**Kick-off: wheeled security patrol robot**

Railway operators are short of guards for their waiting halls. They want a robot that patrols by itself, picks out people with a fever and sprays disinfectant mist behind it. We plan to build 100 a year.

**Patrol**
- 1.5 m/s, and an eight-hour shift on one charge from a 48 V supply.
- 2 kg of disinfectant, and at least 40 minutes of mist per fill.
- Fever screening of people up to 5 m away. The main patrol camera sits at least 1.3 m above the floor and can look all round.

**Size on patrol, over everything that sticks out**
- 1,350 mm long, 750 mm wide and 1,750 mm high at most; no more than 115 kg.
- It must turn round within 1,500 mm.

**Place**
- Polished stone, sometimes wet; ramps up to 1:12; unfenced stairs and platform edges.
- Neither dust nor mist may reach the electronics.

**People**
- At full speed it stops before it touches a standing person. This function is to reach performance level d of ISO 13849-1.
- Staff can reach an emergency stop from either side and from behind.
- On a level floor it doesn't fall over when someone leans on the body with 150 N at 700 mm, or pulls at its top with 75 N.
- With a flat battery, one person can push it out of the way for at least 45 minutes.

**Docking**
- The halls already have charging docks: two sprung contacts 230 mm apart and 285 mm above the floor, on arms that reach 250 mm out from the wall, with an infrared beacon.

**Cost**
- Build cost of 18,000 euros with all sensors, and no more than 40,000 euros for all tooling together.

Processes and suppliers are open.

The designer's answer:

X points forward and z up from the floor under the drive axle. I plan on 95 kg, and size drives and brakes for the 115 kg limit.

**1. Turning inside 1,500 mm**
Two driven wheels stand near mid-length, 560 mm apart, with a caster near each corner. The farthest point, the upper or lower edge on the rear cover, is about 705 mm from the turning centre, so the robot turns within 1,410 mm. Driven wheels at the front casters' place (x 368) would put these edges 1,064 mm from the centre and need over 2 m.

**2. Keeping the driven tyres on the floor**
With six wheels, rigid driven ones would hang in the air at the foot of a ramp. At 1:12 the gap is 368/12 × 407/775 = 16 mm. Each wheel therefore has a milled aluminium arm that allows 34 mm down and 20 mm up. A 3.4 N/mm spring, compressed by 64 mm, gives about 215 N; with the wheel's own weight the tyre carries roughly 280 N.

The arm leads from a pivot 280 mm behind the axle and 124 mm high. Going forward, each newton of braking thus adds 124/280 = 0.44 N to the tyre's load.

**3. Torque and brakes**
- A 1:12 ramp at 115 kg takes 94 N, and rolling about 23 N: 117 N × 0.11 m / 2 = 6.4 N m per wheel. The hub motors are rated at 7.5 N m, with 18 N m peak.
- 1.5 m/s on a 220 mm tyre is 130 rpm, slow enough for direct drive. A gearbox would add noise and resist being pushed by hand.
- On wet stone (friction 0.25) climbing unloads the tyres, and the pair grips with 126 N. Against the 117 N needed that leaves under a tenth, on an assumed friction, so wet ramps aren't proven yet.
- The C45 axle is hollow for its leads. With all 115 kg on two wheels, doubled for a sill, 1,128 N × 48 mm gives about 120 MPa at the clamping flat.

**4. People ahead, stairs ahead**
Two 12 N m brakes give 24/0.11 = 218 N. At 115 kg a dry stop takes 590 mm, plus 150 mm for 0.1 s of reaction; a wet one takes about 970 mm in all. A 14 mm bumper can't absorb that, so a safety laser scanner in the nose watches 1,200 mm ahead. Bumpers remain for slow contact.

Drop sensors look down about 130 mm ahead of the casters, which is enough only at 0.3 m/s, where a wet stop takes 63 mm, or about 110 mm down a 1:12 ramp. Two more sensors look 1,170 mm ahead and slow the robot to that speed. On ramps it always keeps to 0.3 m/s.

The scanner doesn't see astern, where the rear cover sticks out 115 mm past the bumper and could pin someone against a wall. Two pressure-sensitive edges, 30 mm deep, therefore cross the cover's back and stop the drives through the safety relay. The one at 519 mm meets the knees of people on benches, the one at 729 mm those who stand. Braking astern unloads the tyres, which then grip with 126 N on wet stone: from 0.3 m/s a stop would take 30 + 41 = 71 mm, more than the 50 mm between cover and dock wall. The robot therefore backs at 0.05 m/s, and the safety relay watches this limit. A wet stop then takes 5 + 1 = 6 mm, and 10 mm down a wet 1:12 ramp; the edges yield 12 mm after they switch. As the robot turns on the spot, it seldom has to back except at the dock.

**5. A frame that small batches can afford**
The frame is a 3.04 mm steel deck under rails of 31.75 × 2 mm square tube, sawn, located on jig pins and welded. If the driven wheels drop into a hollow, the rails span 775 mm between casters: 1,128 × 775/4 over two rails is about 50 MPa. A cast or pressed floor would need tools.

**6. Cameras that keep their aim**
The printed column could carry the head, but every cover change would then disturb its cameras. A 50.8 × 3 mm aluminium tube carries them instead, in two lengths joined by flanges. A 75 N pull at the top gives 62 N m at the foot, or 12 MPa. The lidar stands on the same foot flange.

The fever camera sits at 1,222 mm on the column's front cover, which a stay from the tube steadies, and looks 9° up. Its aim must be checked whenever that cover has been off. The head tilts at 1,485 mm.

**7. Turning the head**
Pan and tilt each use a bought stepper and a 16:80 tooth belt, good for 0.7 N m. About 3 kg, 280 × 165 mm in plan, has 0.026 kg m²; reaching 60°/s in 0.2 s takes 0.14 N m. Each shaft runs in two 6804 bearings. A slip ring lets the head turn right round. Tilt has pin stops 3° past −30° and +60°, so that the camera leads can't wind up.

**8. Spraying beside electronics**
Bottle and pump stand in a steel rack outside the body, and the hoses stay outside too. A 40 ml/min nozzle empties 2 litres in 50 minutes. A tail panel sheds drips between the charging contacts. Fans blow filtered air in, and foam and lip strips close the seams.

**9. Skins within 40,000 euros of tooling**
Injection tools for metre-long shells would use up the tooling money. The large covers are vacuum-formed ABS, which needs only simple forms, draft and routed edges. Mast and head covers are printed PETG. Small seats with awkward undersides are printed in ABS or nylon. Brackets are laser cut and bent.

**10. Eight hours, a dock and a dead robot**
- A 30 Ah pack would last 48 V × 30 Ah / 177 W = 8.1 h when new, with nothing left for ageing. The pack therefore holds 40 Ah, and worn to 80% still gives 48 V × 32 Ah / 177 W = 8.7 h; the 177 W is an estimated average.
- Its 13 × 8 cells of 5 Ah (size 21700) stand in two layers, which take 184 × 161 × 145 mm of the 226 × 280 × 165 mm case, and weigh 7.3 kg of the pack's 13 kg. Should the measured draw be higher, 13 × 10 cells, or 50 Ah, fit the same case and tray.
- Two contacts at the tail meet the dock. A relay keeps them dead except at a standstill on the dock.
- A separate 24 V, 0.8 Ah battery frees both brakes by key: 0.8 Ah / 0.7 A = 1.1 h.

**11. Leads**
Mast leads rise inside the covers and the tube. Motor leads have slack loops beside the arms and pass through the axles. Tail leads go through sealing grommets.

**Bought**
Motor kits, brakes, bearings, tyres, casters, battery, drivers, computer, safety relay, scanner, lidar, cameras, screen, pump, bottle, bumpers, cover edges.

**Making**
- Weld the frame in its jig, tap the shell threads afterwards, then powder coat.
- Turn hubs, discs and axles; bore each bearing seat with the faces that it must match.
- Form, route, drill and paint the shells.
- Print, fill and paint the mast covers.

**Assembly**
1. Frame, then casters.
2. Hub motors on the bench, shimmed, clamped to their arms and hung in the frame.
3. Electronics, shelf, front trim, hood.
4. Lower tube, lidar, camera ring, upper tube, head, column covers.
5. Tail panel, rack, rear cover.
6. Battery, front shell, rear shells.

For service, a rear shell comes off on five screws and opens fuses, drivers and computer. The front shell opens the battery.

**Check against the brief**
- Speed: met, 1.5 m/s takes 130 rpm, and the motors' 180 W at 7.5 N m is 229 rpm.
- Shift: not shown yet. The 8.7 h on a pack worn to 80% is under a tenth more than the shift, and the average draw is still to be tested. The shift takes 177 W × 8 h / 48 V = 29.5 Ah, and the worn 40 Ah pack still holds 32 Ah, enough for 32 Ah × 48 V / 8 h = 192 W. If the robot draws more, it must have the 50 Ah pack.
- Liquid and mist: met, 2 kg and 50 minutes.
- Fever screening at 5 m: to be tested.
- Main camera: met, 1,485 mm and all round.
- Length: met, about 1,250 mm over the cover's edges. With the cover swung back for refilling it is about 1,410 mm.
- Width: met, about 680 mm over the wheel arches.
- Height: met, about 1,585 mm with the camera pods tilted.
- Mass: 95 kg estimated; to be weighed.
- Turning: met, 2 × 705 = 1,410 mm.
- Ramps: met when dry, with 16 mm of travel needed each way. Wet ones are to be tested: 126 N of grip against 117 N is a thin margin. If the tyres slip, the spring adjusters must press them down harder. The crest of a 1:8 kerb ramp would need 24 mm up and reach the buffers.
- Edges: to be tested. Glossy or wet tiles can also slow the robot.
- Dust and mist: to be tested.
- Stopping for people: met by calculation, 970 mm on wet stone within the scanner's 1,200 mm; level d is still to be validated. The safety scanner doesn't see astern, hence the edges on the rear cover and 0.05 m/s there: a stop takes at most 10 mm, and the edges yield 12 mm after they switch.
- Emergency stops: met, one on each side behind the mast and one on the cover's right flank, 170 mm in from its back.
- Falling over: met by calculation. With the casters swivelled inward, 932 N × 0.19 m = 177 N m. Before that limit the robot rocks about 4° on its springs, which costs some 30 N m. The brief's worst case is 119 N m.
- Pushing when flat: met, 1.1 h, against a rolling drag of about 23 N.
- Dock: contacts met, 230 mm apart at 285 mm, with about 20 mm left between the cover's edges and the wall. Homing on the beacon is to be tested.
- Build cost and tooling: not costed. Forming, printing, sheet work and bought modules serve both, but parts and tools must be priced and added up before release.

One fault stays open: the rear cover can't close against the body while the rack is fitted, so its lock has no tongue and anyone can reach the bottle. The rack needs a catch for the lock, or the cover a new shape.

design.py (build123d, millimetres) builds the pieces and their assembly, and ends with product, the parts list, where each made piece names the folder of its shop programs. Its other words: bodies: what moves as one, the first standing still; joins: how the copies of a body hold; joints: a tree, each at 0 in the pose drawn; holds_by: the pair that keeps a setting, or hand, or load; stops: copies that meet at the end of a range; couples: gears, screws, belts and cables; rolls: how it runs on the floor; springs: their two ends; cables: drawn only; order: each copy with the way it comes from, and how far; show: about six seconds of the product at work; along: threaded on before the wire is fixed; carries: the load of its use; yearly: how many are made in a year; spec: the ratings, loads, sizes and flows of such a product; drives: what moves each axis; tools: tool points with their payload. Part 1 of 6:

FILE: design.py
"""Wheeled patrol robot with fever screening and a disinfectant sprayer. X forward, Y left, origin on the floor under the drive axle."""
import math
from functools import cache

from build123d import *


# ---- Stock and holes
WALL, REAR_WALL = 3, 2.62  # formed and printed covers; the rear shells are drawn deepest
SEAM, BOND = 0.8, 0.1  # gap between two covers; glue line
THIN, MEDIUM, PLATE, THICK, HEAVY, SLAB, BLOCK = 1.9, 2.66, 3.04, 4.76, 6.35, 7.94, 12.7  # sheet gauges
TUBE, TUBE_WALL, TUBE_R = 31.75, 2, 3  # square steel tube
CLEAR = {3: 3.4, 4: 4.5, 5: 5.5, 6: 6.6, 8: 9}  # clearance holes by thread
SHELL_HOLE = 5  # for M4 through a formed shell into the welded frame
PILOT, PILOT_CLEAR, BOSS = 2.8, 4, 10  # for 3.5 mm thread-forming screws
LEAD_HOLE, LEAD_BUSH_L = 8.5, 6  # where leads leave a hollow shaft
TIGHT, SLIP = 0.02, 0.02  # an N7 bearing seat and a g6 journal lie this far under size
PRINT_PLAY = 0.2  # between printed pieces that slide together
FAR = 1000  # length of a cut that goes right through

# ---- Body. A facet is (x, y, z, heading, lean): a point on it and the way that it faces; each has its mirror image.
HALF_WIDTH, WAIST_Z = 315, 235
FLANK_LEAN, DRAFT = 12.5, 3
FLANK = (0, HALF_WIDTH, WAIST_Z, 90, FLANK_LEAN)
SKIRT = (0, HALF_WIDTH, WAIST_Z, 90, DRAFT)
NOSE = (535, 0, 232, 0, 28)
CHEEK = (465, HALF_WIDTH, WAIST_Z, 32.5, 29.5)
TAIL_HEADING = 180 - DRAFT
TUCK, TUCK_CORNER = (-536, 0, 158, TAIL_HEADING, -28), (-480, 319, 158, 148, -24)
NOSE_SKIRT, TAIL_SKIRT = (*NOSE[:4], DRAFT), (-536, 0, 200, TAIL_HEADING, 0)
BODY = (FLANK, SKIRT, NOSE, CHEEK, NOSE_SKIRT, (*CHEEK[:4], DRAFT),
        (-522, 0, 240, TAIL_HEADING, 26.5), TAIL_SKIRT, TUCK,  # tail, bumper seat, tuck
        (-468, HALF_WIDTH, WAIST_Z, 148, 28.5), (-480, 317, 200, 148, 1.5), TUCK_CORNER,  # their corners
        (0, 0, 759, 90, 88.5), (0, 0, 20, 0, -90))
BODY_R, BAND_R, ROOT_R = 36, 12, 3
BAND = (-226, 0, 754, 0, 65.6)  # top of the white band, falling to the nose
ROOF = (*BAND[:3], 3, BAND[4])  # the band is crowned so that the rear shells leave their tools
SEAM_FACET = (-159, 0, 115, 0, -26)  # between front and rear shells
FRONT_HEM_Z, REAR_HEM_Z = 166, 92  # the front hem runs level as far as the seam
REAR_HEM = [(-450, 81), (-305, 115), (0, 115), (0, 0), (-450, 0)]
HOOD_OPENING = [(-220, 175, 45), (377, 225, 66)]  # half outlines are mirrored about y = 0
NOTCH = [(580, 276), (492, 276, 20), (449, 291, 4), (478, 250, 20), (520, 226, 10), (580, 226)]
NOTCH_MOUTH, NOSE_LINER_LAP = [(276, 229, 20), (291, 280, 10), (251, 279, 10), (226, 233, 20)], 14  # (z, y, radius), seen from the front
# Full speed needs a clear scanner field of 1200 ahead of the bumper, and floor under both look-ahead beams, 1170 ahead of the casters. On ramps the robot keeps to 0.3 m/s, and astern to 0.05 m/s.
# The drop sensors look straight down, 130 ahead of the front casters and 125 ahead of the rear ones as they trail astern.
NOSE_DROP, TAIL_DROP, DROP_NOTCH, DROP_D, DROP_L, DROP_WELL = (463, 235), (-494, 190), (12, 122), 12, 26, (21, 30)
SCANNER_X, SCANNER_Z, SCANNER_DIP, SCANNER_PLAY, SCANNER_SLOT = 478, 253, 4, 2.5, 26  # its plane falls to 165 at the end of the field
SCANNER_W, SCANNER_BASE, SCANNER_HEAD, SCANNER_SCREWS = 80, (-77, -33), (70, 18), (25, -46)  # heights from the scan plane
FLOOR_CAMERA_AT, FLOOR_CAMERA_DIP, FLOOR_PORT = (-23, 11), 12, (65, 24)  # it sees the floor from 330 ahead of the bumper
FLOOR_LIP_L = 65  # the lower lip of its shroud ends square
FRONT_GASKET_T, REAR_GASKET_T, SEAL_LAP, SEAL_T, SEAL_SQUEEZE = 1.5, 2, 9, 2, 0.5

PANEL_DEPTH, PANEL_RIM_R, PANEL_ROOT_R, PANEL_R = 12, 7.3, 4.6, 80
POCKET_PLAY, POCKET_DRAFT, POCKET_TOP = 3, 1.4, [(-264, 684, 18), (-620, 684)]
PANEL_OUTLINE = [(-620, 253), (-127, 253, 43), (-1, 509, 38), (-258, 680, 18), (-620, 680)]
PANEL_FLANK = (0, HALF_WIDTH - PANEL_DEPTH, WAIST_Z, 90, FLANK_LEAN)
TAIL = (-486, 0, 245, TAIL_HEADING, 25)
PANEL = (PANEL_FLANK, TAIL, (200, 0, 200, 0, 10), (0, 0, 850, 0, 90), (0, 0, 100, 0, -90))
LOUVRE_X, LOUVRE_Z, LOUVRE_PITCH, LOUVRES, LOUVRE_L, LOUVRE_W = -373, 367, 15.5, 7, 70, 7
CORNER_WINDOW = [(-409, 358, 8), (-335, 358, 8), (-222, 610, 8), (-272, 645, 8)]  # behind louvres and tail lamp
SPEAKER_AT, SPEAKER_PORT, GRILLE_RINGS, GRILLE_HOLE = (-96, 499), 76, ((0, 1), (12, 6), (23, 12), (34, 16)), 6
TAIL_LENS = [(-380, 494), (-283, 494, 5), (-216, 646, 5), (-262, 676, 5), (-380, 676)]
HEAD_LENS = [(275, 481, 3), (291, 451, 5), (372, 408, 5), (386, 385, 5), (466, 342), (450, 402)]
LENS_T, LENS_TAPE, LED_D = 2, 0.2, 19
NOSE_WINDOW_Z, NOSE_WINDOW_W, NOSE_WINDOW_H = 375, 300, 70
WHITE_SONARS, BLACK_SONARS, NOSE_SONAR, SONAR_STEM = ((195, 303), (388, 305)), ((-199, 309),), (95, 312), 16
CORNER_SONAR_Z, TAIL_LAMP_Z, DOCK_EYE, DOCK_EYE_STEM = 266, (510, 585), (280, 132), 10
SONAR_FACE, SONAR_REACH, SONAR_PORT = (50, 24), 7.5, 22
HOMING_EYE, HOMING_SEAT, HOMING_REACH, HOMING_PORT = (40, DOCK_EYE[1]), (32, 18), 6, 14.5
FRONT_SCREW, TOP_SCREW, REAR_SCREWS = (226, 200), (10, 272), ((-174, 218), (-272, 147), (-164, 141))
BUMPER_T, BUMPER_H, FRONT_BUMPER, REAR_BUMPER = 14, 28, (367, 172), (-362, 167)  # where each ends in x, and its lower edge
SILL_L, SILL_H, SILL_T, FRONT_SILL, REAR_SILL = 130, 18, 8, (244, 124), (-241, 120)
ARCH, ARCH_HEM_Z = [(-168, 84), (-88, 233, 55), (88, 233, 55), (168, 84)], 116
ARCH_RISE, ARCH_BEVEL, ARCH_SCREWS, ARCH_TOE, ARCH_TOE_RISE = 18, 20, ((-70, 185), (0, 198), (70, 185)), (-129, 142), 8
TRIM_X, TRIM_R, TRIM_STANDOFFS = 130, 8, ((30, (250, 276)), (40, (472, 90)))  # standoff length and place
TRIM_SIDE, TRIM_NOSE, NOSE_SILL_Z = (0, 318, FRONT_HEM_Z, 90, -6), (533, 0, FRONT_HEM_Z, 0, -18), 124
TRIM = (TRIM_SIDE, TRIM_NOSE, (462, 317, FRONT_HEM_Z, 32.5, -18), (60, 0, FRONT_HEM_Z, 180, -10), (0, 0, 220, 0, 90))
TRIM_RAMP = (335, 0, 117, 180, -75)
TRIM_OPENING = [(100, 258), (285, 258, 10), (312, 288, 10), (412, 288, 20), (458, 200, 20)]

HOOD_Z, HOOD_R, HOOD_EDGE_R = 755, 60, 14
HOOD_SIDE = (0, 163, HOOD_Z, 90, 10)
HOOD_FRONT = (232, 0, HOOD_Z, 0, 27)
HOOD = (HOOD_SIDE, HOOD_FRONT, (-184, 0, HOOD_Z, 180, 28), (0, 0, 900, 0, 90), (0, 0, 300, 0, -90))
HOOD_BRIM = [(-226, 190, 62), (392, 252, 100)]  # lies under the white band
HOOD_SCREWS, BRIM_SCREWS = ((-120, 112), (80, 112)), ((-20, 202), (120, 214), (300, 229))
SCREEN_Z, SCREEN_W, SCREEN_H, SCREEN_RIM, SCREEN_PLAY = 563, 229, 149, 11, 4.5  # a 10.1 inch module, 16:10; its glass has the rim
DEPTH_CAMERA_Z, DEPTH_CAMERA_PITCH, COWL_X, COWL_HALF, COWL_EYE_Z = 686, 80, 32, 52, 10
COWL_PORT, LOOK_AHEAD = (-3, 35), (23, 25, -21, 14, -28)  # the port's middle and half height; a sensor's seat in the cowl
STOP_AT, STOP_Z, STOP_SEAT_D, STOP_SEAT_L = (-202, 128), 760, 29, 35
BUTTON_AT = (-207, 40)  # start button on the right, brake release on the left
CONTACT_AT, SWITCH_AT, TAIL_SCREW, GROMMETS_AT = (115, 285), (175, 285), (70, 285), ((-25, 470), (25, 515))  # (y, z) on the tail
CONTACT_STUD, CONTACT_STACK = 28, {"washer": 2, "nut": 6.8, "lug": 1, "spring washer": 2}
TAIL_NOTCH, TAIL_PANEL_Z, TAIL_LEAD, TAIL_LEAD_PCD = (65, 370, 548), (345, 675), 3, 7  # the notch lets each rear shell off sideways past the rack
FLASHER_L, FLASHER_H, FLASHER_T, FLASHER_SKEW, FLASHERS = 160, 32, 9, 6, ((-34, 692), (114, 625))

# ---- Rear cover
COVER_RIM_X, COVER_BACK_X, COVER_HALF, COVER_R = -470, -666, 152, 30
COVER_SIDE = (COVER_RIM_X, COVER_HALF, 0, 90 + DRAFT, 0)
COVER_BROW = (COVER_BACK_X, 0, 762, 180, 28)
COVER_BACK, COVER_FLOOR = (COVER_BACK_X, 0, 0, 180, 0), (COVER_RIM_X, 0, 329, 180, -55)
COVER = (COVER_SIDE, COVER_BROW, COVER_BACK, (COVER_BACK_X, 105, 0, 145, 0), COVER_FLOOR,
         (COVER_BACK_X, 0, 492, 180, -27), (-600, 0, 850, 180, 90 - DRAFT), (-400, 0, 0, 0, 0))
COVER_CUT = [(-596, 900), (-596, 800), (-590, 496, 62), (-505, 466, 40), (-468, 464, 14), (-466, 440), (-400, 440), (-400, 900)]
LINER_X, LINER_RIM_X, LINER_R, LINER_SCOOP = -473, -606, 12, 14
LINER_SIDE = (LINER_RIM_X, 141, 0, 90 - DRAFT, 0)
LINER = ((LINER_X, 0, 0, 0, 0), (LINER_RIM_X, 0, 837, 0, 61), (LINER_X, 0, 452, 0, -87), (-650, 0, 0, 180, 0))
LINER_GRIP = ((-548, 0, 0, 0, 0), (LINER_X, 0, 690, 0, 61))
COVER_POSTS, NOZZLE_Z, COVER_STOP = [(y, z) for y in (-45, 45) for z in (525, 670)], 805, (-497, 498)
COVER_LOCK = (-600, -90)
COVER_SONAR = (55, 590)
COVER_EDGE_T, COVER_EDGE_HALF, COVER_EDGE_Z, COVER_EDGE_LEAD_Y = 30, 130, (505, 715), 85  # astern, a stop from 0.05 m/s takes at most 10 of their depth

# ---- Mast
MAST_X, MAST_SEAM_X = -20, -40  # the seam is measured from the mast's axis
RING_W, RING_R, RING_Z, RING_TOP = 304, 85, 947, 1052
BAY_Z, BAY_TOP, VISOR_TOP, VISOR_R = 784, 896, 928, 84
BROW_SHOULDER, BROW_HALF, BROW_R, LIP, RING_SEAM = 125, 58, 70, 5, 55
BAY_WEDGE, BAY_BEVEL = [(-42, 164), (68, 36)], 6
BAY_GAP = 1.2  # the lidar housing hangs from the camera carrier, this far clear of the mast's foot
LIDAR_X, LIDAR_Z, LIDAR_D, LIDAR_H, PLINTH_D, PLINTH_H = 134, 800, 109, 81, 126, 14
CAMERA_Z, CAMERA_PORT, BEZEL_D, BEZEL_T, BEZEL_PITCH, DOME_D = 1002, 36, 86, 5, 76, 46
CAP_TOP, CAP_BEVEL, COLLAR_BEVEL = 1090, 22, 16
COLUMN_W, COLUMN_R, COLLAR_Z, COLLAR_STEP, COLUMN_TOP, COLUMN_SCREW_Z = 192, 36, 1278, 8, 1335, 1176
COLUMN_STAY_Z, COLUMN_LAP, COLUMN_EAR = 1120, 8, 12
BARREL_Z, BARREL_D, BARREL_BASE, BARREL_SEAMS, BARREL_SEAM_W, BARREL_TILT, BARREL_TIP = 1222, 128, 40, (20, 29), 1.5, 9, 74
BALL_Z, BALL_R, BALL_FACE, SHROUD, SHROUD_MOUTH = 83, 47, 35, [(56, 43), (52, 81, 60), (48, 97)], (95, 40)  # the mouth's height on the axis, and its slant
BARREL_SWING, BARREL_LENSES = 15, ((14, 26), (-17, 18))  # thermal and visible lens: offset and diameter
NECK_D, NECK_NOSE, NECK_TOP, HEAD_PLATE_W, HEAD_PLATE_T = 120, 72, 1394, 146, 12
NECK_BEVEL, HEAD_REBATE, FAIRING_L, FAIRING_W = 5, (3, 7), 14, 80
HEAD_Z, HEAD_TOP, HEAD_BACK, HEAD_FRONT, HEAD_HALF = 1398, 1549, -86, 76, 60
TILT_Z, POD_IN, POD_OUT, POD_LOW, POD_HIGH, POD_FRONT = 1485, 62, 140, -54, 61, 80
POD_WINDOW = 56
POD = ((POD_FRONT, 0, 0, 0, 0), (HEAD_BACK, 0, 0, 180, 0), (0, POD_OUT, 0, 90, 0), (-50, POD_OUT, 0, 135, 0), (0, 0, POD_HIGH, 0, 90), (0, 0, POD_LOW, 0, -90),
       (0, POD_OUT, POD_HIGH - 9, 90, 55), (0, POD_OUT, POD_LOW + 10, 90, -50))
POD_R, POD_EYE_Y, POD_SHELF_Z, POD_SCREW_X, POD_SCREW_Y = 6, 107, -37, (-40, 40), 118

# ---- Frame
DECK_Z = 150  # underside
DECK_TOP = DECK_Z + PLATE
FRAME_Z, FRAME_TOP = DECK_TOP + TUBE / 2, DECK_TOP + TUBE
RAIL_Y, RAIL_FROM, RAIL_TO, DECK_HALF = 165, -470, 440, 290
RAIL_OUT = RAIL_Y + TUBE / 2
POST_X, POST_Y, CROSS_X, OUTRIGGER_X = (-140, 130), 85, (-445, 415), (-280, 196)
JIG_PIN, JIG_EDGE, OUTRIGGER_PIN, TENON_L, TENON_H, TENON_PLAY = 6, 35, 85, 16, 2.5, 0.15
MOTOR_LEADS, GROMMET_D = (-178, 130), 16
MAST_PLATE_Z = HOOD_Z - WALL - HEAVY
STAY_Z = (362, 570)
RIVET_NUT, RIVET_HEAD = {4: 6, 5: 7}, 1  # hole by thread
BRIM_DROP = WALL + RIVET_HEAD
BATTERY_X, BATTERY_L, BATTERY_W, BATTERY_H, PAD_T = 266, 226, 280, 165, 4  # ahead of the posts, where it lifts out
BATTERY_Z, BATTERY_SOCKET = DECK_TOP + THIN, (-80, 30)
SHELF_Z, SHELF_W, SHELF_DROP = 400, 420, 20
SHELF_FLOAT, SHELF_GROMMET, SLEEVE_D, SLEEVE_L = 5, 14, 8, 12  # the rear flange stands clear of its posts, and slides on two sleeves
FAN_X, FAN_Y, FAN_PORT, FAN_PITCH, FAN_T, GUARD_WIRE = -380, 55, 76, 71.5, 25, 1.6  # they blow filtered air up into the body, and it leaves by the louvres
FILTER_W, FILTER_FLANGE, FILTER_T = 82, 3, 10
DIN_X, DIN_L, DIN_SCREW_Y, SHELF_PORTS = -68, 380, 180, ((-4, 90), (-4, 125))  # 35 mm top-hat rail
DIN_UNITS = {"Dock relay": (163, 22.5), "Charge fuse": (137, 27), "Main fuse": (105, 27), "Contactor": (68, 36), "Precharge relay": (34, 27), "Safety relay": (-4, 45), "Control fuse": (-42, 27),
             "Converter 24 V": (-86, 52.5), "Converter 12 V": (-144, 52.5)}  # y, width
CASES = {"Computer": (150, 200, 60), "Servo driver": (120, 80, 36), "Inertial unit": (40, 44, 20), "Ethernet switch": (70, 90, 28), "Radio router": (70, 80, 26), "Stepper driver": (70, 60, 24),
         "Release battery": (90, 50, 40)}
SOCKET_ROWS = {"Computer": 2, "Servo driver": 2, "Inertial unit": 1, "Ethernet switch": 3, "Radio router": 2, "Stepper driver": 3, "Release battery": 1}
DECK_CASES = {"Computer": [(15, 0)], "Servo driver": [(-255, -75), (-255, 75)], "Release battery": [(-255, 0)]}
SHELF_CASES = {"Inertial unit": [(57, -32)], "Ethernet switch": [(57, 55)], "Radio router": [(57, 155)], "Stepper driver": [(57, -90)]}
BOARD_AT, BOARD_L, BOARD_W, BOARD_T, BOARD_RISE, BOARD_EDGE = (52, -166), 100, 80, 1.6, 8, 5
BOARD_PLUGS = {"supply": (-30, 31), "bus": (8, 31), "level": (28, 31), **{name: (14 * k - 35, -31) for k, name in enumerate(("pump", "fans", "tail lamps", "red", "blue", "head lamps"))}}
SPEAKER_PITCH, SPEAKER_RING_T = 62, 10
CASTER_X, CASTER_Y, CASTER_D, CASTER_W, CASTER_TRAIL = (-407, 368), 228, 90, 30, 38
CASTER_HOLES = [(x, y) for x in (-22.5, 22.5) for y in (-37.5, 37.5)]

# ---- Drive wheels and suspension. A wheel's z points outward from the middle of its tyre.
WHEEL_D, TRACK, TYRE_W = 220, 560, 50
AXLE_Z = WHEEL_D / 2
DISC_D, DISC_IN, DISC_OUT, DISC_PCD, DISC_SCREWS, CROWN_D, CROWN_H = 176, 21, 25, 156, 8, 136, 4
RIM_D, MAGNET_D, STATOR_D, STATOR_BORE, STACK = 170, 146, 131, 96, 26
AXLE_D, AXLE_SEAT, AXLE_SHANK, AXLE_BORE, AXLE_FLAT, AXLE_END = 20, 24, 18, 10.5, 7.5, -90
GLAND_THREAD, GLAND_PITCH, GLAND_STUD, GLAND_DEPTH, GLAND_L, GLAND_PCD = 12, 1.5, 8, 11, 20, 4.8  # EN 60423 M12 x 1.5
WHEEL_BEARING, WHEEL_BEARING_Z, HUB_END = (20, 28, 42, 12), (-33, 7), -44  # 6004: bore, inner ring, outside, width
# The shims are picked in steps of 0.1: the outer one sets the brake's air gap, the inner one the end play. A dial gauge reads the armature's stroke through the disc.
SHIM_T, WHEEL_PLAY, GAUGE_ANGLE, GAUGE_SEAL_T = 0.5, 0.05, 60, 0.8
WEB_Z, KEY_Z, BRAKE_PCD, BRAKE_SEAT = (-15, -3), -10.5, 67, 50
BRAKE_D, BRAKE_BORE, BRAKE_L, BRAKE_GAP, ARMATURE_T, LEAF_T = 80, 55, 17.7, 0.3, 3.5, 0.5
ARMATURE_Z = WEB_Z[1] + BRAKE_L + BRAKE_GAP
PHASE_Z, PHASE_TUNNEL, PHASE_WINDOW, SIGNAL_Z, READER_X = -9, 7.5, (36.5, 14), 1.5, -23.5  # ways of the leads
# The arm leads from a low pivot: a newton at the tyre shifts its load by 0.44 N, and braking presses it down.
PIVOT_X, PIVOT_Z, PIVOT_D, ARM_Y, ARM_W = OUTRIGGER_X[0], 124, 16, 217, 30
ARM_DROOP, ARM_BUMP = 7, 4.1  # 34 down and 20 up at the tyre; the foot of a 1:8 ramp takes 24
LUG_GAP, CAP_PITCH, CAP_T = ARM_W + 2.4, 40, 12
BUFFER_X, BUFFER_Z, BUFFER_H, BUFFER_STUD = 78, (218, 241.5), 20, 10
SEAT_Z, SEAT_T, SPRING_D, SPRING_WIRE, SPRING_L, SPRING_FREE, SPRING_COILS = 140, 4, 44, 4, 110, 174, 12
TOWER_Z, TOWER_W, TOWER_TENONS = 287, 122, [(x, RAIL_OUT + THICK / 2) for x in (-40, 40)]

# ---- Spine and head drives
SPINE_D, SPINE_WALL, SPINE_FLANGE_D, SPINE_PCD, MAST_PCD = 50.8, 3, 120, 100, 160
MAST_FLANGE = [(-95, -95, 80), (70, -95, 60), (202, -58, 50), (202, 58, 50), (70, 95, 60), (-95, 95, 80)]
FLANGE_Z = HOOD_Z - WALL
FOOT_SCREW, CARRIER_SCREWS = (-24, 114), [(x, y) for x in (-92, 92) for y in (-92, 92)]
CARRIER_REACH, RING_CAMERA_PITCH, CAMERA_LEADS, MAST_LEADS_X = 108, 28, (-72, 42), -55
LIDAR_SEAT_D, LIDAR_PCD, LIDAR_DOWELS = 132, 121, 88
LIDAR_SCREWS = [(0, -32), (0, 32)]
DOWEL_D, DOWEL_L, DOWEL_SUNK, DIAMOND_LAND, DIAMOND_NECK = 4, 12, 7, 0.8, 0.5  # a round dowel places the lidar, and a diamond pin only clocks it
BARREL_SCREWS = [(56, 0), (-28, 48.5), (-28, -48.5)]
NECK_PCD = 109
STANDOFF_L, STANDOFF_PITCH = 40, 112
MOTOR_PLATE_TOP = COLUMN_TOP - STANDOFF_L
SHAFT_D, SHAFT_BORE, SHAFT_COLLAR, HEAD_BEARING = 20, 12, 23, (20, 23.8, 32, 7)  # 6804
JOURNAL_D, HUB_SEAT_D, RELIEF_D, END_PLAY = SHAFT_D - SLIP, SHAFT_D - 2 * SLIP, SHAFT_D - 0.5, 0.2  # the inner rings slide on by hand, and are bonded to their short journals
PAN_BEARING_Z, PAN_HOUSING_D, PAN_PCD, PAN_FLANGE_D, PAN_FLANGE_PCD = (1338, 1381), 44, 58, 48, 34
PAN_PULLEY_Z, YOKE_Z, YOKE_T = 1300, 1403, 14
CHEEK_IN, CHEEK_OUT, CHEEK_SCREW_X, CHEEK_DOWEL, TILT_SHAFT_HALF = 24, 33, (-22, 22), 5, 74
HEAD_SCREWS = ((20, -40), (-20, -40))
TILT_RANGE, TILT_OVERRUN = (-30, 60), 3  # this far past each end, a pin in the shaft meets one of two in the motor cheek
STOP_PIN_D, STOP_PIN_L, STOP_PIN_R, DOG_Y, DOG_SUNK, DOG_BOSS_D, DOG_BOSS_L = 5, 20, 23, 16, 9, 31, 12
LEAD_LOOP, FLEX_BEND = (20, 1439), 4  # reach and height of the camera leads' slack loop, and its bends in diameters
POD_HUB_Y, POD_HUB_D, POD_HUB_L, POD_HUB_PCD, POD_SET_Z = POD_IN + 0.5 + PLATE, 42, 9, 33, 4.5
HEAD_CAMERA_SCREWS, HEAD_CAMERA_L, HEAD_CAMERA_W = (-20, 20), (72, 60), 50
BELT_PITCH, PINION_TEETH, PULLEY_TEETH, BELT_CENTRES, BELT_Z = 2, 16, 80, 58.4, 10.5  # GT2, 220 long
STEPPER_PITCH, STEPPER_PILOT = 31, 22  # NEMA 17 face
TENSION_SLOT, BELT_TAKE_UP = 6, 1.5  # the motor's travel, and its share outward; slid right in, it lets the belt over the pinion's flange
READER_SCREWS = [(26, -7), (26, 7)]
SLIP_RING_PCD, SLIP_RING_L, ROTOR_D, ROTOR_TOP = 35, 41, 7.8, 12
MICROPHONE_X, MICROPHONE_D = 113, 20

# ---- Sprayer rack and cover hinge
RACK_HALF, RACK_X, RACK_SHELF_Z, RACK_SHELF_L = 70, -420, (497, 622), 88
RACK_FACE = (TAIL[0] - 4, 0, TAIL[2], 180, TAIL[4])
RACK_SCREW_Y, RACK_SCREW_Z, SPACER_D, SPACER_L = 57, (385, 540), 12, 20
BOTTLE_H, BOTTLE_FOOT, BOTTLE_TOP = 228, (78, 118), (94, 130)
PUMP_SCREWS, OUTLET_Y, OUTLET_L, PUMP_IN, PUMP_OUT = ((0, -18), (0, 18)), -42, 7.5, 96, 58
OUTLET_D, COUPLING_L, COUPLING_FLANGE, SHELF_HOLE = 12, 16, (26, 2), 20
GUARD_X, GUARD_TOP, BRACE = -406, 720, 5
AERIAL_X, AERIAL_Y, AERIAL_L = -338, 40, 260
HINGE_X, HINGE_Z, STAY_R, STAY_ANGLE, COVER_SWING, WASHER_T = -459, 350, 78, 88, 30, 1.6
YOKE_HALF = RACK_HALF + PLATE + WASHER_T + MEDIUM
HINGE_SHOULDER, THIN_WASHER_T = 6, 1  # the yoke and its two washers have 0.7 of end room under the screw's head


# ---- Shapes that many pieces use
UP = (Align.CENTER, Align.CENTER, Align.MIN)
DOWN = (Align.CENTER, Align.CENTER, Align.MAX)
SIDES = (-1, 1)  # right, left
FLIP = Rot(180, 0, 0)


def polar(radius, angle):
    return radius * math.cos(math.radians(angle)), radius * math.sin(math.radians(angle))


def circle_of(diameter, count, first=0):
    return [polar(diameter / 2, first + k * 360 / count) for k in range(count)]


def corners(length, width):
    return [(i * length / 2, j * width / 2) for i in SIDES for j in SIDES]


def paired(half):
    """Points on the left, followed by their mirror images on the right."""
    return [*half, *[(p[0], -p[1], *p[2:]) for p in reversed(half)]]


def outline(points, grow=0):
    """A flat face through (u, v) or (u, v, corner radius), with every side moved outward by grow."""
    spots = [Vector(p[0], p[1]) for p in points]
    if sum(a.cross(b).Z for a, b in zip(spots, spots[1:] + spots[:1])) < 0:
        return outline(points[::-1], grow)
    turns = []
    for k, (spot, point) in enumerate(zip(spots, points)):
        come, go = (spot - spots[k - 1]).normalized(), (spots[(k + 1) % len(spots)] - spot).normalized()
        angle = math.atan2(come.cross(go).Z, come.dot(go))
        spot += Vector(come.Y + go.Y, -come.X - go.X) * (grow / (1 + come.dot(go)))
        radius = max(point[2] + grow * math.copysign(1, angle), 0) if len(point) > 2 else 0
        reach = radius * abs(math.tan(angle / 2))
        turns.append([spot - come * reach, spot + (go - come).normalized() * (math.hypot(radius, reach) - radius), spot + go * reach] if radius else [spot])
    edges = [Edge.make_three_point_arc(*turn) for turn in turns if len(turn) > 1]
    edges += [Edge.make_line(a[-1], b[0]) for a, b in zip(turns, turns[1:] + turns[:1]) if (a[-1] - b[0]).length > 1e-6]
    face = Face(Wire(edges))
    return face if face.normal_at().Z > 0 else -face


def upright(points, z0, z1, grow=0):
    """A plan, extruded from z0 to z1."""
    return Solid.extrude(Pos(0, 0, z0) * outline(points, grow), (0, 0, z1 - z0))


def across(points, y0=-FAR, y1=FAR, grow=0):
    """A side view (x, z), extruded from y0 to y1."""
    return Solid.extrude(Plane.XZ.offset(-y0) * outline(points, grow), (0, y1 - y0, 0))


def square(width, radius):
    return paired([(-width / 2, width / 2, radius), (width / 2, width / 2, radius)])


def stepped(outside, inside=(), lead=0.5):
    """Half section of a turned piece. Steps are (diameter, from z, to z), rising; every outer corner has a lead-in chamfer."""
    inside = inside or [(0, outside[0][1], outside[-1][2])]
    spots = [Vector(d / 2, z) for d, *ends in outside for z in ends] + [Vector(d / 2, z) for d, *ends in inside for z in ends][::-1]
    points = []
    for k, spot in enumerate(spots):
        come, go = spot - spots[k - 1], spots[(k + 1) % len(spots)] - spot
        broken = lead and spot.X > 0 and come.cross(go).Z > 0 and min(come.length, go.length) > 2 * lead
        points += [spot - come.normalized() * lead, spot + go.normalized() * lead] if broken else [spot]
    return Plane.XZ * outline([(p.X, p.Y) for p in points])


def folded(points, thickness, radius):
    """Section of a bent strip: one face runs through the points, and the metal lies to its left."""
    spots, near, far = [Vector(*p) for p in points], [], []
    ways = [(b - a).normalized() for a, b in zip(spots, spots[1:])]
    for spot, come, go in zip(spots, ways[:1] + ways, ways + ways[-1:]):
        other = spot + Vector(-come.Y - go.Y, come.X + go.X) * (thickness / (1 + come.dot(go)))
        turn = come.cross(go).Z
        radii = [(), ()] if abs(turn) < 1e-9 else [(radius + thickness,), (radius,)][::1 if turn > 0 else -1]
        near.append((spot.X, spot.Y, *radii[0]))
        far.append((other.X, other.Y, *radii[1]))
    return near + far[::-1]


def plane_of(facet, side=1):
    """A facet as a plane: z points outward and x lies level."""
    x, y, z, heading, lean = facet
    level, rise = polar(1, lean)
    return Plane((x, side * y, z), (*polar(1, side * heading + 90), 0), (*polar(level, side * heading), rise))


def on(facet, x=None, y=None, z=None, side=1, out=0):
    """The place on a facet that has the two coordinates given, lifted off it by out."""
    plane, spot = plane_of(facet, side), [x, y and side * y, z]
    free = spot.index(None)
    spot[free] = 0
    spot[free] = (plane.origin - Vector(*spot)).dot(plane.z_dir) / tuple(plane.z_dir)[free]
    return Plane(Vector(*spot) + plane.z_dir * out, plane.x_dir, plane.z_dir).location


def on_flank(facet, spots, sides=SIDES, out=0):
    return [on(facet, x=x, z=z, side=side, out=out) for side in sides for x, z in spots]


def lifted(places, by):
    return [place * Pos(0, 0, by) for place in places]


def spread(places, spots, z=0, turn=Location()):
    """A pattern of spots, repeated at each place."""
    return [place * Pos(x, y, z) * turn for place in places for x, y in spots]


@cache
def blended(facets, radius, inset=0):
    """The solid that the facets bound, with all its edges blended, and its skin moved inward by inset."""
    with BuildPart() as solid:
        Box(4 * FAR, 4 * FAR, 4 * FAR)
        for facet in facets:
            for side in SIDES if facet[3] % 180 else (1,):
                split(bisect_by=plane_of(facet, side).offset(-radius), keep=Keep.BOTTOM)
        offset(amount=radius - inset, kind=Kind.ARC)
    return solid.part


def drill(places, diameter, depth=8):
    """Holes along the z of each place, to that depth both ways."""
    with Locations(*places):
        Cylinder(diameter / 2, 2 * depth, mode=Mode.SUBTRACT)


def blind(places, diameter, depth):
    with Locations(*places):
        Cylinder(diameter / 2, depth, align=DOWN, mode=Mode.SUBTRACT)


def ring(outer, bore, length, start=0, lead=0):
    with BuildPart() as part:
        revolve(stepped([(outer, start, start + length)], [(bore, start, start + length)], lead))
    return part.part


def other_hand(piece):
    with BuildPart() as part:
        add(piece.mirror(Plane.XZ))
    return part.part


def rack_places(out=0):
    return [on(RACK_FACE, y=side * RACK_SCREW_Y, z=z, out=out) for z in RACK_SCREW_Z for side in SIDES]


def cover_post_places():
    return [Pos(LINER_X, y, z) * Rot(0, 90, 0) for y, z in COVER_POSTS]


# ---- Body shells, vacuum formed in ABS
@cache
def body_form(inset=0):
    """The white body as one solid."""
    top = plane_of(ROOF).offset(-inset)
    with BuildPart() as body:
        add(blended(BODY, BODY_R, inset))
        split(bisect_by=top, keep=Keep.BOTTOM)
        fillet(body.faces().filter_by(top).edges(), BAND_R - inset)
        split(bisect_by=Plane.ZX)
        mirror(about=Plane.XZ)
    return body.part


def edges_on(shape, *solids):
    """The edges of a shape that lie on the skins of all these solids."""
    return [edge for edge in shape.edges() if all(solid.shell().distance_to(point) < 0.01 for solid in solids for point in edge.positions((0.1, 0.5, 0.9)))]


@cache
def rear_form(inset=0):
    """The left rear of the body, with the pocket for the black panel."""
    floor = blended(PANEL, PANEL_R, WALL + BOND + inset)
    with BuildPart() as pocket:
        add(across([*PANEL_OUTLINE[:3], *POCKET_TOP], -20, HALF_WIDTH + 15, POCKET_PLAY + inset))
        draft(pocket.faces().filter_by(Plane.XZ, reverse=True), Plane.XZ, POCKET_DRAFT)
    walls = pocket.part
    with BuildPart() as rear:
        add(body_form(inset))
        split(bisect_by=Plane.ZX.offset(SEAM / 2))
        add(walls - floor, mode=Mode.SUBTRACT)
        fillet(edges_on(rear.part, walls, body_form(inset)), PANEL_RIM_R - inset)
        fillet(edges_on(rear.part, walls, floor), PANEL_ROOT_R + inset)
    return rear.part


def head_lamp_places():
    return [on(CHEEK, y=y, z=z, side=side) for side in SIDES for y, z in ((205, 380), (245, 392))]


def corner_places(heights, sides=SIDES):
    """On the crown of the black panel's round corner."""
    places = []
    for side in sides:
        flank, tail = plane_of(PANEL_FLANK, side), plane_of(TAIL, side)
        centre, out = flank.offset(-PANEL_R).intersect(tail.offset(-PANEL_R)), (flank.z_dir * 2 + tail.z_dir).normalized()
        places += [Plane(centre.intersect(Plane.XY.offset(z)) + out * PANEL_R, (-out.Y, out.X, 0), out).location for z in heights]
    return places


def levelled_on(facet, spot, reach):
    """On each side, a place that stands off a leaning facet and looks level."""
    return [plane_of((*on(facet, None, *spot).position, facet[3], 0), side).offset(reach).location for side in SIDES]


def black_sonar_places(side):
    return on_flank(PANEL_FLANK, BLACK_SONARS, (side,)) + corner_places([CORNER_SONAR_Z], (side,))


def dock_eye_place(side):
    return on(TUCK_CORNER, y=DOCK_EYE[0], z=DOCK_EYE[1], side=side)


def bumper_lead_place(facet, bumper, side=1):
    return on(facet, y=90, z=bumper[1] + BUMPER_H / 2, side=side)


def brim_places(spots=BRIM_SCREWS, sides=SIDES):
    return [on(ROOF, x=x, y=y, side=side) for side in sides for x, y in spots]


def drop_notch():
    """A rear drop sensor looks down through it."""
    (x, y), (half, top) = TAIL_DROP, DROP_NOTCH
    return Plane.YZ.offset(x + 2 * half) * outline([(y - half, REAR_HEM_Z - 20), (y + half, REAR_HEM_Z - 20), (y + half, top, 8), (y - half, top, 8)])


def tail_notch():
    half, low, high = TAIL_NOTCH
    return Plane.YZ.offset(-300) * outline([(-half, low, 8), (half, low, 8), (half, high, 8), (-half, high, 8)])


def tail_holes():
    """What passes through both skins of the tail: the rack's spacers and leads, charging contact, switch, a screw and the sonars."""
    extrude(tail_notch(), FAR, (-1, 0, 0), mode=Mode.SUBTRACT)
    for (y, z), diameter in ((CONTACT_AT, CLEAR[8]), (SWITCH_AT, 22.5), (TAIL_SCREW, SHELL_HOLE)):
        drill([on(TAIL, y=y, z=z)], diameter, 10)
    drill(black_sonar_places(1), SONAR_STEM, 10)


def notch_mouth():
    return Plane.YZ.offset(400) * outline([(y, z, r) for z, y, r in paired(NOTCH_MOUTH)])


def floor_port():
    half, rise = FLOOR_PORT
    return Plane.YZ.offset(400) * Pos(0, NOSE_WINDOW_Z) * outline(paired([(-half, rise, 8), (half, rise, 8)]))


@cache
def make_front_shell():
    with BuildPart() as shell:
        add(body_form())
        add(body_form(WALL), mode=Mode.SUBTRACT)
        split(bisect_by=plane_of(SEAM_FACET).offset(SEAM))
        split(bisect_by=Plane.XY.offset(FRONT_HEM_Z))
        add(upright(paired(HOOD_OPENING), 470, FAR), mode=Mode.SUBTRACT)
        extrude([notch_mouth(), floor_port()], FAR, mode=Mode.SUBTRACT)
        drill(on_flank(FLANK, WHITE_SONARS), SONAR_STEM)
        drill([on(NOSE, None, *NOSE_SONAR, side) for side in SIDES], SONAR_PORT)
        drill(head_lamp_places(), LED_D)
        drill([bumper_lead_place(NOSE_SKIRT, FRONT_BUMPER)], 5.5)
        drill(on_flank(SKIRT, [FRONT_SCREW]) + on_flank(FLANK, [TOP_SCREW]) + brim_places(BRIM_SCREWS[1:]), SHELL_HOLE)
        drill(spread(on_flank(SKIRT, [(0, 0)]), ARCH_SCREWS), PILOT_CLEAR)
    return shell.part


@cache
def make_left_rear_shell():
    with BuildPart() as shell:
        add(rear_form())
        add(rear_form(REAR_WALL), mode=Mode.SUBTRACT)
        split(bisect_by=plane_of(SEAM_FACET), keep=Keep.BOTTOM)
        split(bisect_by=Plane.XY.offset(REAR_HEM_Z))
        add(across(REAR_HEM), mode=Mode.SUBTRACT)
        add(upright(paired(HOOD_OPENING), 0, FAR).split(plane_of(BAND).offset(-20)), mode=Mode.SUBTRACT)
        add(across(CORNER_WINDOW), mode=Mode.SUBTRACT)
        with BuildSketch(Plane.XZ):
            with Locations(SPEAKER_AT):
                Circle(SPEAKER_PORT / 2)
        extrude(amount=-FAR, mode=Mode.SUBTRACT)
        tail_holes()
        drill([dock_eye_place(1)], DOCK_EYE_STEM)
        drill([on(TUCK, None, *HOMING_EYE)], HOMING_PORT)
        extrude(drop_notch(), -FAR, mode=Mode.SUBTRACT)
        drill([bumper_lead_place(TAIL_SKIRT, REAR_BUMPER)], 5.5)
        drill(on_flank(SKIRT, REAR_SCREWS, (1,)) + brim_places(BRIM_SCREWS[:1], (1,)), SHELL_HOLE)
    return shell.part


@cache
def make_right_rear_shell():
    return other_hand(make_left_rear_shell())


def louvres():
    with BuildSketch(Plane.XZ) as slots:
        with Locations(*[(LOUVRE_X + k * LOUVRE_PITCH * math.tan(math.radians(TAIL[4])), LOUVRE_Z + k * LOUVRE_PITCH) for k in range(LOUVRES)]):
            SlotOverall(LOUVRE_L, LOUVRE_W)
    return slots.sketch.faces()


@cache
def make_left_side_panel():
    with BuildPart() as panel:
        add(blended(PANEL, PANEL_R))
        add(blended(PANEL, PANEL_R, WALL), mode=Mode.SUBTRACT)
        add(across(PANEL_OUTLINE, SEAM / 2, FAR), mode=Mode.INTERSECT)
        extrude(louvres(), FAR, (0, 1, 0), mode=Mode.SUBTRACT)
        drill(spread(on_flank(PANEL_FLANK, [SPEAKER_AT], (1,)), [p for r, n in GRILLE_RINGS for p in circle_of(2 * r, n)]), GRILLE_HOLE)
        drill(corner_places(TAIL_LAMP_Z, (1,)), LED_D)
        tail_holes()
    return panel.part


@cache
def make_right_side_panel():
    return other_hand(make_left_side_panel())


@cache
def hood_form(inset=0):
    """The hood on the slab from which its brim is trimmed."""
    with BuildPart() as hood:
        add(blended(HOOD, HOOD_R, inset))
        split(bisect_by=Plane.XY.offset(HOOD_Z - inset), keep=Keep.BOTTOM)
        fillet(hood.faces().sort_by(Axis.Z)[-1].edges(), HOOD_EDGE_R - inset)
        split(bisect_by=plane_of(BAND).offset(-18))
        with BuildSketch(on(ROOF, x=83, y=0, out=-BRIM_DROP - 24)):
            Rectangle(500, 700)
        extrude(amount=24 - inset, taper=DRAFT)
        fillet([edge for face in hood.faces().filter_by(plane_of(ROOF)) for wire in face.inner_wires() for edge in wire.edges()], ROOT_R + inset)
        split(bisect_by=Plane.ZX)
        mirror(about=Plane.XZ)
    return hood.part


def flasher_places(spot):
    return [place * Rot(0, 0, side * (90 - BAND[4])) for side, place in zip(SIDES, on_flank(HOOD_SIDE, [spot]))]


BRIM_LEVEL = Rot(0, BAND[4] - 90, 0)


def brim_outline():
    return plane_of(BAND) * outline([(y, (BAND[0] - x) / math.sin(math.radians(BAND[4])), r) for x, y, r in paired(HOOD_BRIM)])


def mast_opening():
    return Pos(MAST_X, 0, HOOD_Z - WALL - 1) * outline(MAST_FLANGE, 4)


def screen_opening():
    return on(HOOD_FRONT, y=0, z=SCREEN_Z) * outline(paired([(side * (SCREEN_W / 2 + SCREEN_PLAY), SCREEN_H / 2 + SCREEN_PLAY, 8) for side in SIDES]))


def cowl_opening():
    """The depth camera and the look-ahead sensors are changed through it."""
    return on(HOOD_FRONT, y=0, z=DEPTH_CAMERA_Z + COWL_PORT[0]) * outline(paired([(side * (COWL_HALF - 5), COWL_PORT[1], 10) for side in SIDES]))


@cache
def make_hood():
    with BuildPart() as hood:
        add(hood_form())
        add(hood_form(WALL), mode=Mode.SUBTRACT)
        extrude(brim_outline(), FAR, both=True, mode=Mode.INTERSECT)
        extrude([mast_opening(), screen_opening(), cowl_opening()], 8, plane_of(BAND).z_dir, both=True, mode=Mode.SUBTRACT)
        drill([Pos(x, y, HOOD_Z) for x, y in paired([*HOOD_SCREWS, (MAST_X + FOOT_SCREW[0], FOOT_SCREW[1])])], CLEAR[4])
        drill(brim_places(), RIVET_NUT[4])
        drill([place for spot in FLASHERS for place in flasher_places(spot)], 8)
        drill(brim_places([BUTTON_AT]), 16.5)
        drill(lifted(brim_places([STOP_AT]), -BRIM_DROP), 12, 4)
    with BuildPart() as levelled:
        add(BRIM_LEVEL * hood.part)
        split(bisect_by=Plane.XY.offset(levelled.part.bounding_box().min.Z + 0.2))  # the brim's tips are sanded flat
    return levelled.part


@cache
def trim_form(inset=0):
    (short, _), (long, _) = TRIM_STANDOFFS
    with BuildPart() as trim:
        add(blended((*TRIM, (0, 0, DECK_Z - short - WALL, 0, -90)), TRIM_R, inset))
        add(blended((*TRIM, TRIM_RAMP, (0, 0, DECK_Z - long - WALL, 0, -90)), TRIM_R, inset))
    return trim.part


@cache
def make_front_trim():
    with BuildPart() as trim:
        add(trim_form())
        add(trim_form(WALL), mode=Mode.SUBTRACT)
        split(bisect_by=Plane.XY.offset(FRONT_HEM_Z - SEAM), keep=Keep.BOTTOM)
        split(bisect_by=Plane.YZ.offset(TRIM_X))
        add(upright(paired(TRIM_OPENING), 0, DECK_Z), mode=Mode.SUBTRACT)
        drill([Pos(x, y, DECK_Z - length) for length, spot in TRIM_STANDOFFS for x, y in paired([spot])], CLEAR[4])
        drill([Pos(x, y, DECK_Z - TRIM_STANDOFFS[1][0]) for x, y in paired([NOSE_DROP])], DROP_D + 0.5)
    return trim.part


# ---- Body fittings, printed or cut from sheet
TAIL_PANEL = on(RACK_FACE, y=0, z=sum(TAIL_PANEL_Z) / 2, out=-WALL)
TAIL_GROMMETS = [on(RACK_FACE, y=y, z=z) for y, z in GROMMETS_AT]


@cache
def make_left_nose_liner():
    """Closes the notch under the nose from inside. Its bay for the scanner's head is long enough for the shell to lift off."""
    r, roof, sill = SCANNER_HEAD[0] / 2 + SCANNER_PLAY, NOTCH[0][1], SCANNER_Z + SCANNER_BASE[1] + 12
    bay = paired([(SCANNER_X - SCANNER_SLOT - r, r, r - 1), (SCANNER_X + r, r, r - 1)])
    with BuildPart() as liner:
        add(across(NOTCH, 0, FAR, grow=NOSE_LINER_LAP))
        add(blended(BODY, BODY_R, 2 * WALL), mode=Mode.SUBTRACT)
        add(across(NOTCH, 0, FAR, grow=WALL))
        add(upright(bay, sill, roof + WALL, WALL))
        split(bisect_by=Plane.ZX.offset(SEAM / 2))
        add(blended(BODY, BODY_R, WALL + BOND), mode=Mode.INTERSECT)
        add(across(NOTCH), mode=Mode.SUBTRACT)
        add(upright(bay, 0, roof), mode=Mode.SUBTRACT)
    return liner.part


@cache
def make_right_nose_liner():
    return other_hand(make_left_nose_liner())


def wedge_seat(face, bore, reach, lean):
    """Levels a sensor on a leaning wall. The sensor's seat is z = 0, with y up."""
    with BuildPart() as seat:
        extrude(face, -3 * reach)
        split(bisect_by=Plane(Pos(0, 0, -reach) * Rot(-lean, 0, 0)))
        split(bisect_by=Plane.XY.offset(seat.part.bounding_box().min.Z + 0.6))  # no feather edge
        Hole(bore / 2)
    return seat.part


@cache
def make_sonar_seat():
    return wedge_seat(SlotOverall(*SONAR_FACE), SONAR_STEM, SONAR_REACH, NOSE[4])


@cache
def make_dock_eye_seat():
    return wedge_seat(RectangleRounded(*HOMING_SEAT, 3), DOCK_EYE_STEM, HOMING_REACH, TUCK[4])


STOP_SEATS = [Pos(STOP_AT[0], side * STOP_AT[1], STOP_Z) for side in SIDES]


@cache
def make_left_stop_seat():
    """Stands in the gutter behind the hood, and holds a stop button upright, its face 21 above the hood."""
    with BuildPart() as seat:
        revolve(stepped([(STOP_SEAT_D, -STOP_SEAT_L, 0)], [(STOP_SEAT_D - 2 * WALL, -STOP_SEAT_L, -WALL), (16.5, -WALL, 0)]))
        add(STOP_SEATS[1].inverse() * hood_form(), mode=Mode.SUBTRACT)
    return seat.part


@cache
def make_right_stop_seat():
    return other_hand(make_left_stop_seat())


FLOOR_EYE = Pos(on(NOSE, y=0, z=NOSE_WINDOW_Z).position) * Pos(FLOOR_CAMERA_AT[0], 0, FLOOR_CAMERA_AT[1]) * Rot(0, FLOOR_CAMERA_DIP, 0)


def depth_camera_ports(plane):
    with BuildSketch(plane) as ports:
        SlotOverall(66, 16)
        with GridLocations(DEPTH_CAMERA_PITCH, 0, 2, 1):
            Circle(CLEAR[3] / 2)
    return ports.sketch


@cache
def make_floor_camera_shroud():
    """Holds the lower depth camera behind the nose window, and keeps reflections from it."""
    shape, half = [(-WALL, 16), (90, 45), (90, -70), (-WALL, -14)], FLOOR_PORT[0] + 2
    toe, root = [Vector(x, 0, z) for x, z in shape[2:]]
    with BuildPart() as shroud:
        add(across(shape, -half - WALL, half + WALL))
        add(across(shape, -half, half, grow=-WALL), mode=Mode.SUBTRACT)
        split(bisect_by=Plane(FLOOR_EYE.inverse() * on(NOSE, y=0, z=NOSE_WINDOW_Z, out=-WALL)), keep=Keep.BOTTOM)
        split(bisect_by=Plane(root, z_dir=toe - root).offset(FLOOR_LIP_L), keep=Keep.BOTTOM)
        extrude(depth_camera_ports(Plane.YZ), -WALL, mode=Mode.SUBTRACT)
    return shroud.part

def gasket_places(thickness):
    """The left half is turned over for the right."""
    return [plane_of(ROOF, side).offset(thickness / 2 - BRIM_DROP).location * Rot(0, turn, 0) for side, turn in zip(SIDES, (180, 0))]


def brim_gasket(thickness, keep, screws):
    """Closed-cell EPDM foam on the hood's brim; the rivet nuts' heads let the shells squeeze it by a third. The lengths are bonded end to end."""
    place = gasket_places(thickness)[1]
    with BuildPart() as lap:
        extrude(brim_outline(), -20)
        extrude(body_form().faces().filter_by(plane_of(ROOF)), -20, mode=Mode.INTERSECT)
        add(upright(paired(HOOD_OPENING), 0, FAR), mode=Mode.SUBTRACT)
        split(bisect_by=Plane.ZX.offset(BOND / 2))
        split(bisect_by=plane_of(SEAM_FACET), keep=keep)
    with BuildPart() as gasket:
        extrude(section(place.inverse() * lap.part, Plane.XY, mode=Mode.PRIVATE), thickness / 2, both=True)
        drill([place.inverse() * screw for screw in brim_places(screws, (1,))], 9.5)
    return gasket.part


@cache
def make_front_gasket():
    return brim_gasket(FRONT_GASKET_T, Keep.TOP, BRIM_SCREWS[1:])


@cache
def make_rear_gasket():
    return brim_gasket(REAR_GASKET_T, Keep.BOTTOM, BRIM_SCREWS[:1])


@cache
def make_left_seam_seal():
    """A strip as laid: it is stuck inside the front shell's edge, and the rear shell closes on its lip."""
    seam = plane_of(SEAM_FACET)
    with BuildPart() as seal:
        add(body_form(REAR_WALL - SEAL_SQUEEZE).solid().split(seam.offset(-SEAL_LAP / 3), Keep.BOTTOM))
        add(body_form(WALL).solid().split(seam.offset(SEAL_LAP + SEAM), Keep.BOTTOM))
        for plane in (seam.offset(-SEAL_LAP), Plane.ZX.offset(HOOD_OPENING[1][1]), Plane.XY.offset(FRONT_HEM_Z + 4)):
            split(bisect_by=plane)
        add(body_form(WALL + SEAL_T), mode=Mode.SUBTRACT)
    return seal.part


@cache
def make_right_seam_seal():
    return other_hand(make_left_seam_seal())


@cache
def make_tail_seal(low, high):
    """A strip as laid behind the seam of the rear shells: it is stuck to the right one, and the left one slides over its lip."""
    inside, front = rear_form(REAR_WALL).faces().filter_by(Plane.XZ).sort_by(Axis.Y)[0], HOOD_BRIM[0][0] - 4
    with BuildPart() as seal:
        extrude(inside, SEAL_LAP, both=True)
        extrude(Face(inside.outer_wire().offset_2d(-SEAL_T)), SEAL_LAP, both=True, mode=Mode.SUBTRACT)
        add(across([(-FAR, low), (front, low), (front, high), (-FAR, high)]), mode=Mode.INTERSECT)
    return seal.part


@cache
def make_wheel_arch():
    """The right one. Its rim lies on z = 0; y is the height above the floor."""
    toe = (ARCH_TOE[0], ARCH_TOE[1] / math.cos(math.radians(DRAFT)))

    def blister(inset):
        levels = ((0, 0), (ARCH_RISE / 3 - inset / 2, 1), (ARCH_RISE - inset, ARCH_BEVEL - inset / 2))
        return Solid.make_loft([(Pos(0, 0, z) * outline(ARCH, -step - inset)).outer_wire() for z, step in levels], ruled=True)
    with BuildPart() as arch:
        add(blister(0))
        add(blister(WALL), mode=Mode.SUBTRACT)
        split(bisect_by=Plane.ZX.offset(ARCH_HEM_Z))
        with Locations(*ARCH_SCREWS):
            Cylinder(BOSS / 2, ARCH_RISE - 1, align=UP)
            Cylinder(PILOT / 2, 12, align=UP, mode=Mode.SUBTRACT)
        with Locations((*toe, ARCH_TOE_RISE)):
            Cylinder(BOSS / 2 + 1.5, ARCH_TOE_RISE + REAR_WALL, align=DOWN)
            Cylinder(BOSS / 2 - 0.5, ARCH_RISE, align=UP, mode=Mode.SUBTRACT)
        drill([toe], SHELL_HOLE, ARCH_RISE)
    return arch.part


@cache
def make_left_wheel_arch():
    with BuildPart() as arch:
        add(make_wheel_arch().mirror(Plane.YZ))
    return arch.part


@cache
def make_tail_panel():
    """Lies under the rack like a shingle, over the notch in the rear shells, and sheds drips between the charging contacts."""
    low, high = TAIL_PANEL_Z
    with BuildPart() as panel:
        with BuildSketch():
            RectangleRounded(2 * (RACK_HALF + PLATE), (high - low) / math.cos(math.radians(TAIL[4])), 8)
        extrude(amount=WALL)
        drill([TAIL_PANEL.inverse() * place for place in rack_places()], SPACER_D + 2 * BOND)
        drill([TAIL_PANEL.inverse() * place for place in TAIL_GROMMETS], GROMMET_D)
    return panel.part


def lamp_lens(facets, radius, shape, inner_edge):
    """Tinted sheet, bent round a corner of the body."""
    window = across(shape, 0, FAR).split(inner_edge)
    with BuildPart() as lens:
        for patch in filter(None, [face & window for face in blended(facets, radius, -LENS_TAPE).faces()]):
            thicken(patch.face(), LENS_T)
    return lens.part


@cache
def make_left_head_lens():
    return lamp_lens(BODY, BODY_R, HEAD_LENS, Plane.ZX.offset(202))


@cache
def make_right_head_lens():
    return other_hand(make_left_head_lens())


@cache
def make_left_tail_lens():
    with BuildPart() as lens:
        add(lamp_lens(PANEL, PANEL_R, TAIL_LENS, plane_of(PANEL_FLANK).offset(-53)))
        extrude(lens.faces().filter_by(GeomType.PLANE), 4)  # a straight edge, by which the form holds it
    return lens.part


@cache
def make_right_tail_lens():
    return other_hand(make_left_tail_lens())


@cache
def make_flasher_lens():
    x, y = FLASHER_L / 2, FLASHER_H / 2
    shape = [(-x, -y, 3), (x, -y, 3), (x - FLASHER_SKEW, y, 3), (FLASHER_SKEW - x, y, 3)]
    with BuildPart() as lens:
        add(upright(shape, 0, FLASHER_T))
        chamfer(lens.faces().sort_by(Axis.Z)[-1].edges(), 1.5)
        add(upright(shape, 0, FLASHER_T - LENS_T, grow=-2.5), mode=Mode.SUBTRACT)
    return lens.part


@cache
def make_nose_window():
    with BuildPart() as window:
        with BuildSketch():
            RectangleRounded(NOSE_WINDOW_W, NOSE_WINDOW_H, 8)
        extrude(amount=LENS_T)
    return window.part


@cache
def make_depth_camera_cowl():
    """Its back lies on the hood's slope, through the origin; the camera looks out of its upright face, and the look-ahead sensors out of two wells below it."""
    shape, (bore, length) = [(-40, 44), (COWL_X, 26, 5), (COWL_X, -40, 5), (-40, -40)], DROP_WELL
    seats = [plane_of(LOOK_AHEAD, side).location for side in SIDES]
    with BuildPart() as cowl:
        add(across(shape, -COWL_HALF, COWL_HALF))
        add(across(shape, WALL - COWL_HALF, COWL_HALF - WALL, grow=-WALL), mode=Mode.SUBTRACT)
        with Locations(*lifted(seats, -WALL)):
            Cylinder(bore / 2 + WALL, length, align=UP)
        add(across(shape, -COWL_HALF, COWL_HALF), mode=Mode.INTERSECT)
        split(bisect_by=plane_of((0, 0, 0, *HOOD_FRONT[3:])))
        with Locations(*seats):
            Cylinder(bore / 2, length, align=UP, mode=Mode.SUBTRACT)
        drill(seats, DROP_D + 0.5)
        extrude(depth_camera_ports(Plane.YZ.offset(COWL_X).shift_origin((COWL_X, 0, COWL_EYE_Z))), -WALL, mode=Mode.SUBTRACT)
    return cowl.part


# ---- Rear cover
COVER_SONARS = [on(COVER_BACK, y=side * COVER_SONAR[0], z=COVER_SONAR[1]) for side in SIDES]
LOCK = [on(COVER_FLOOR, *COVER_LOCK)]
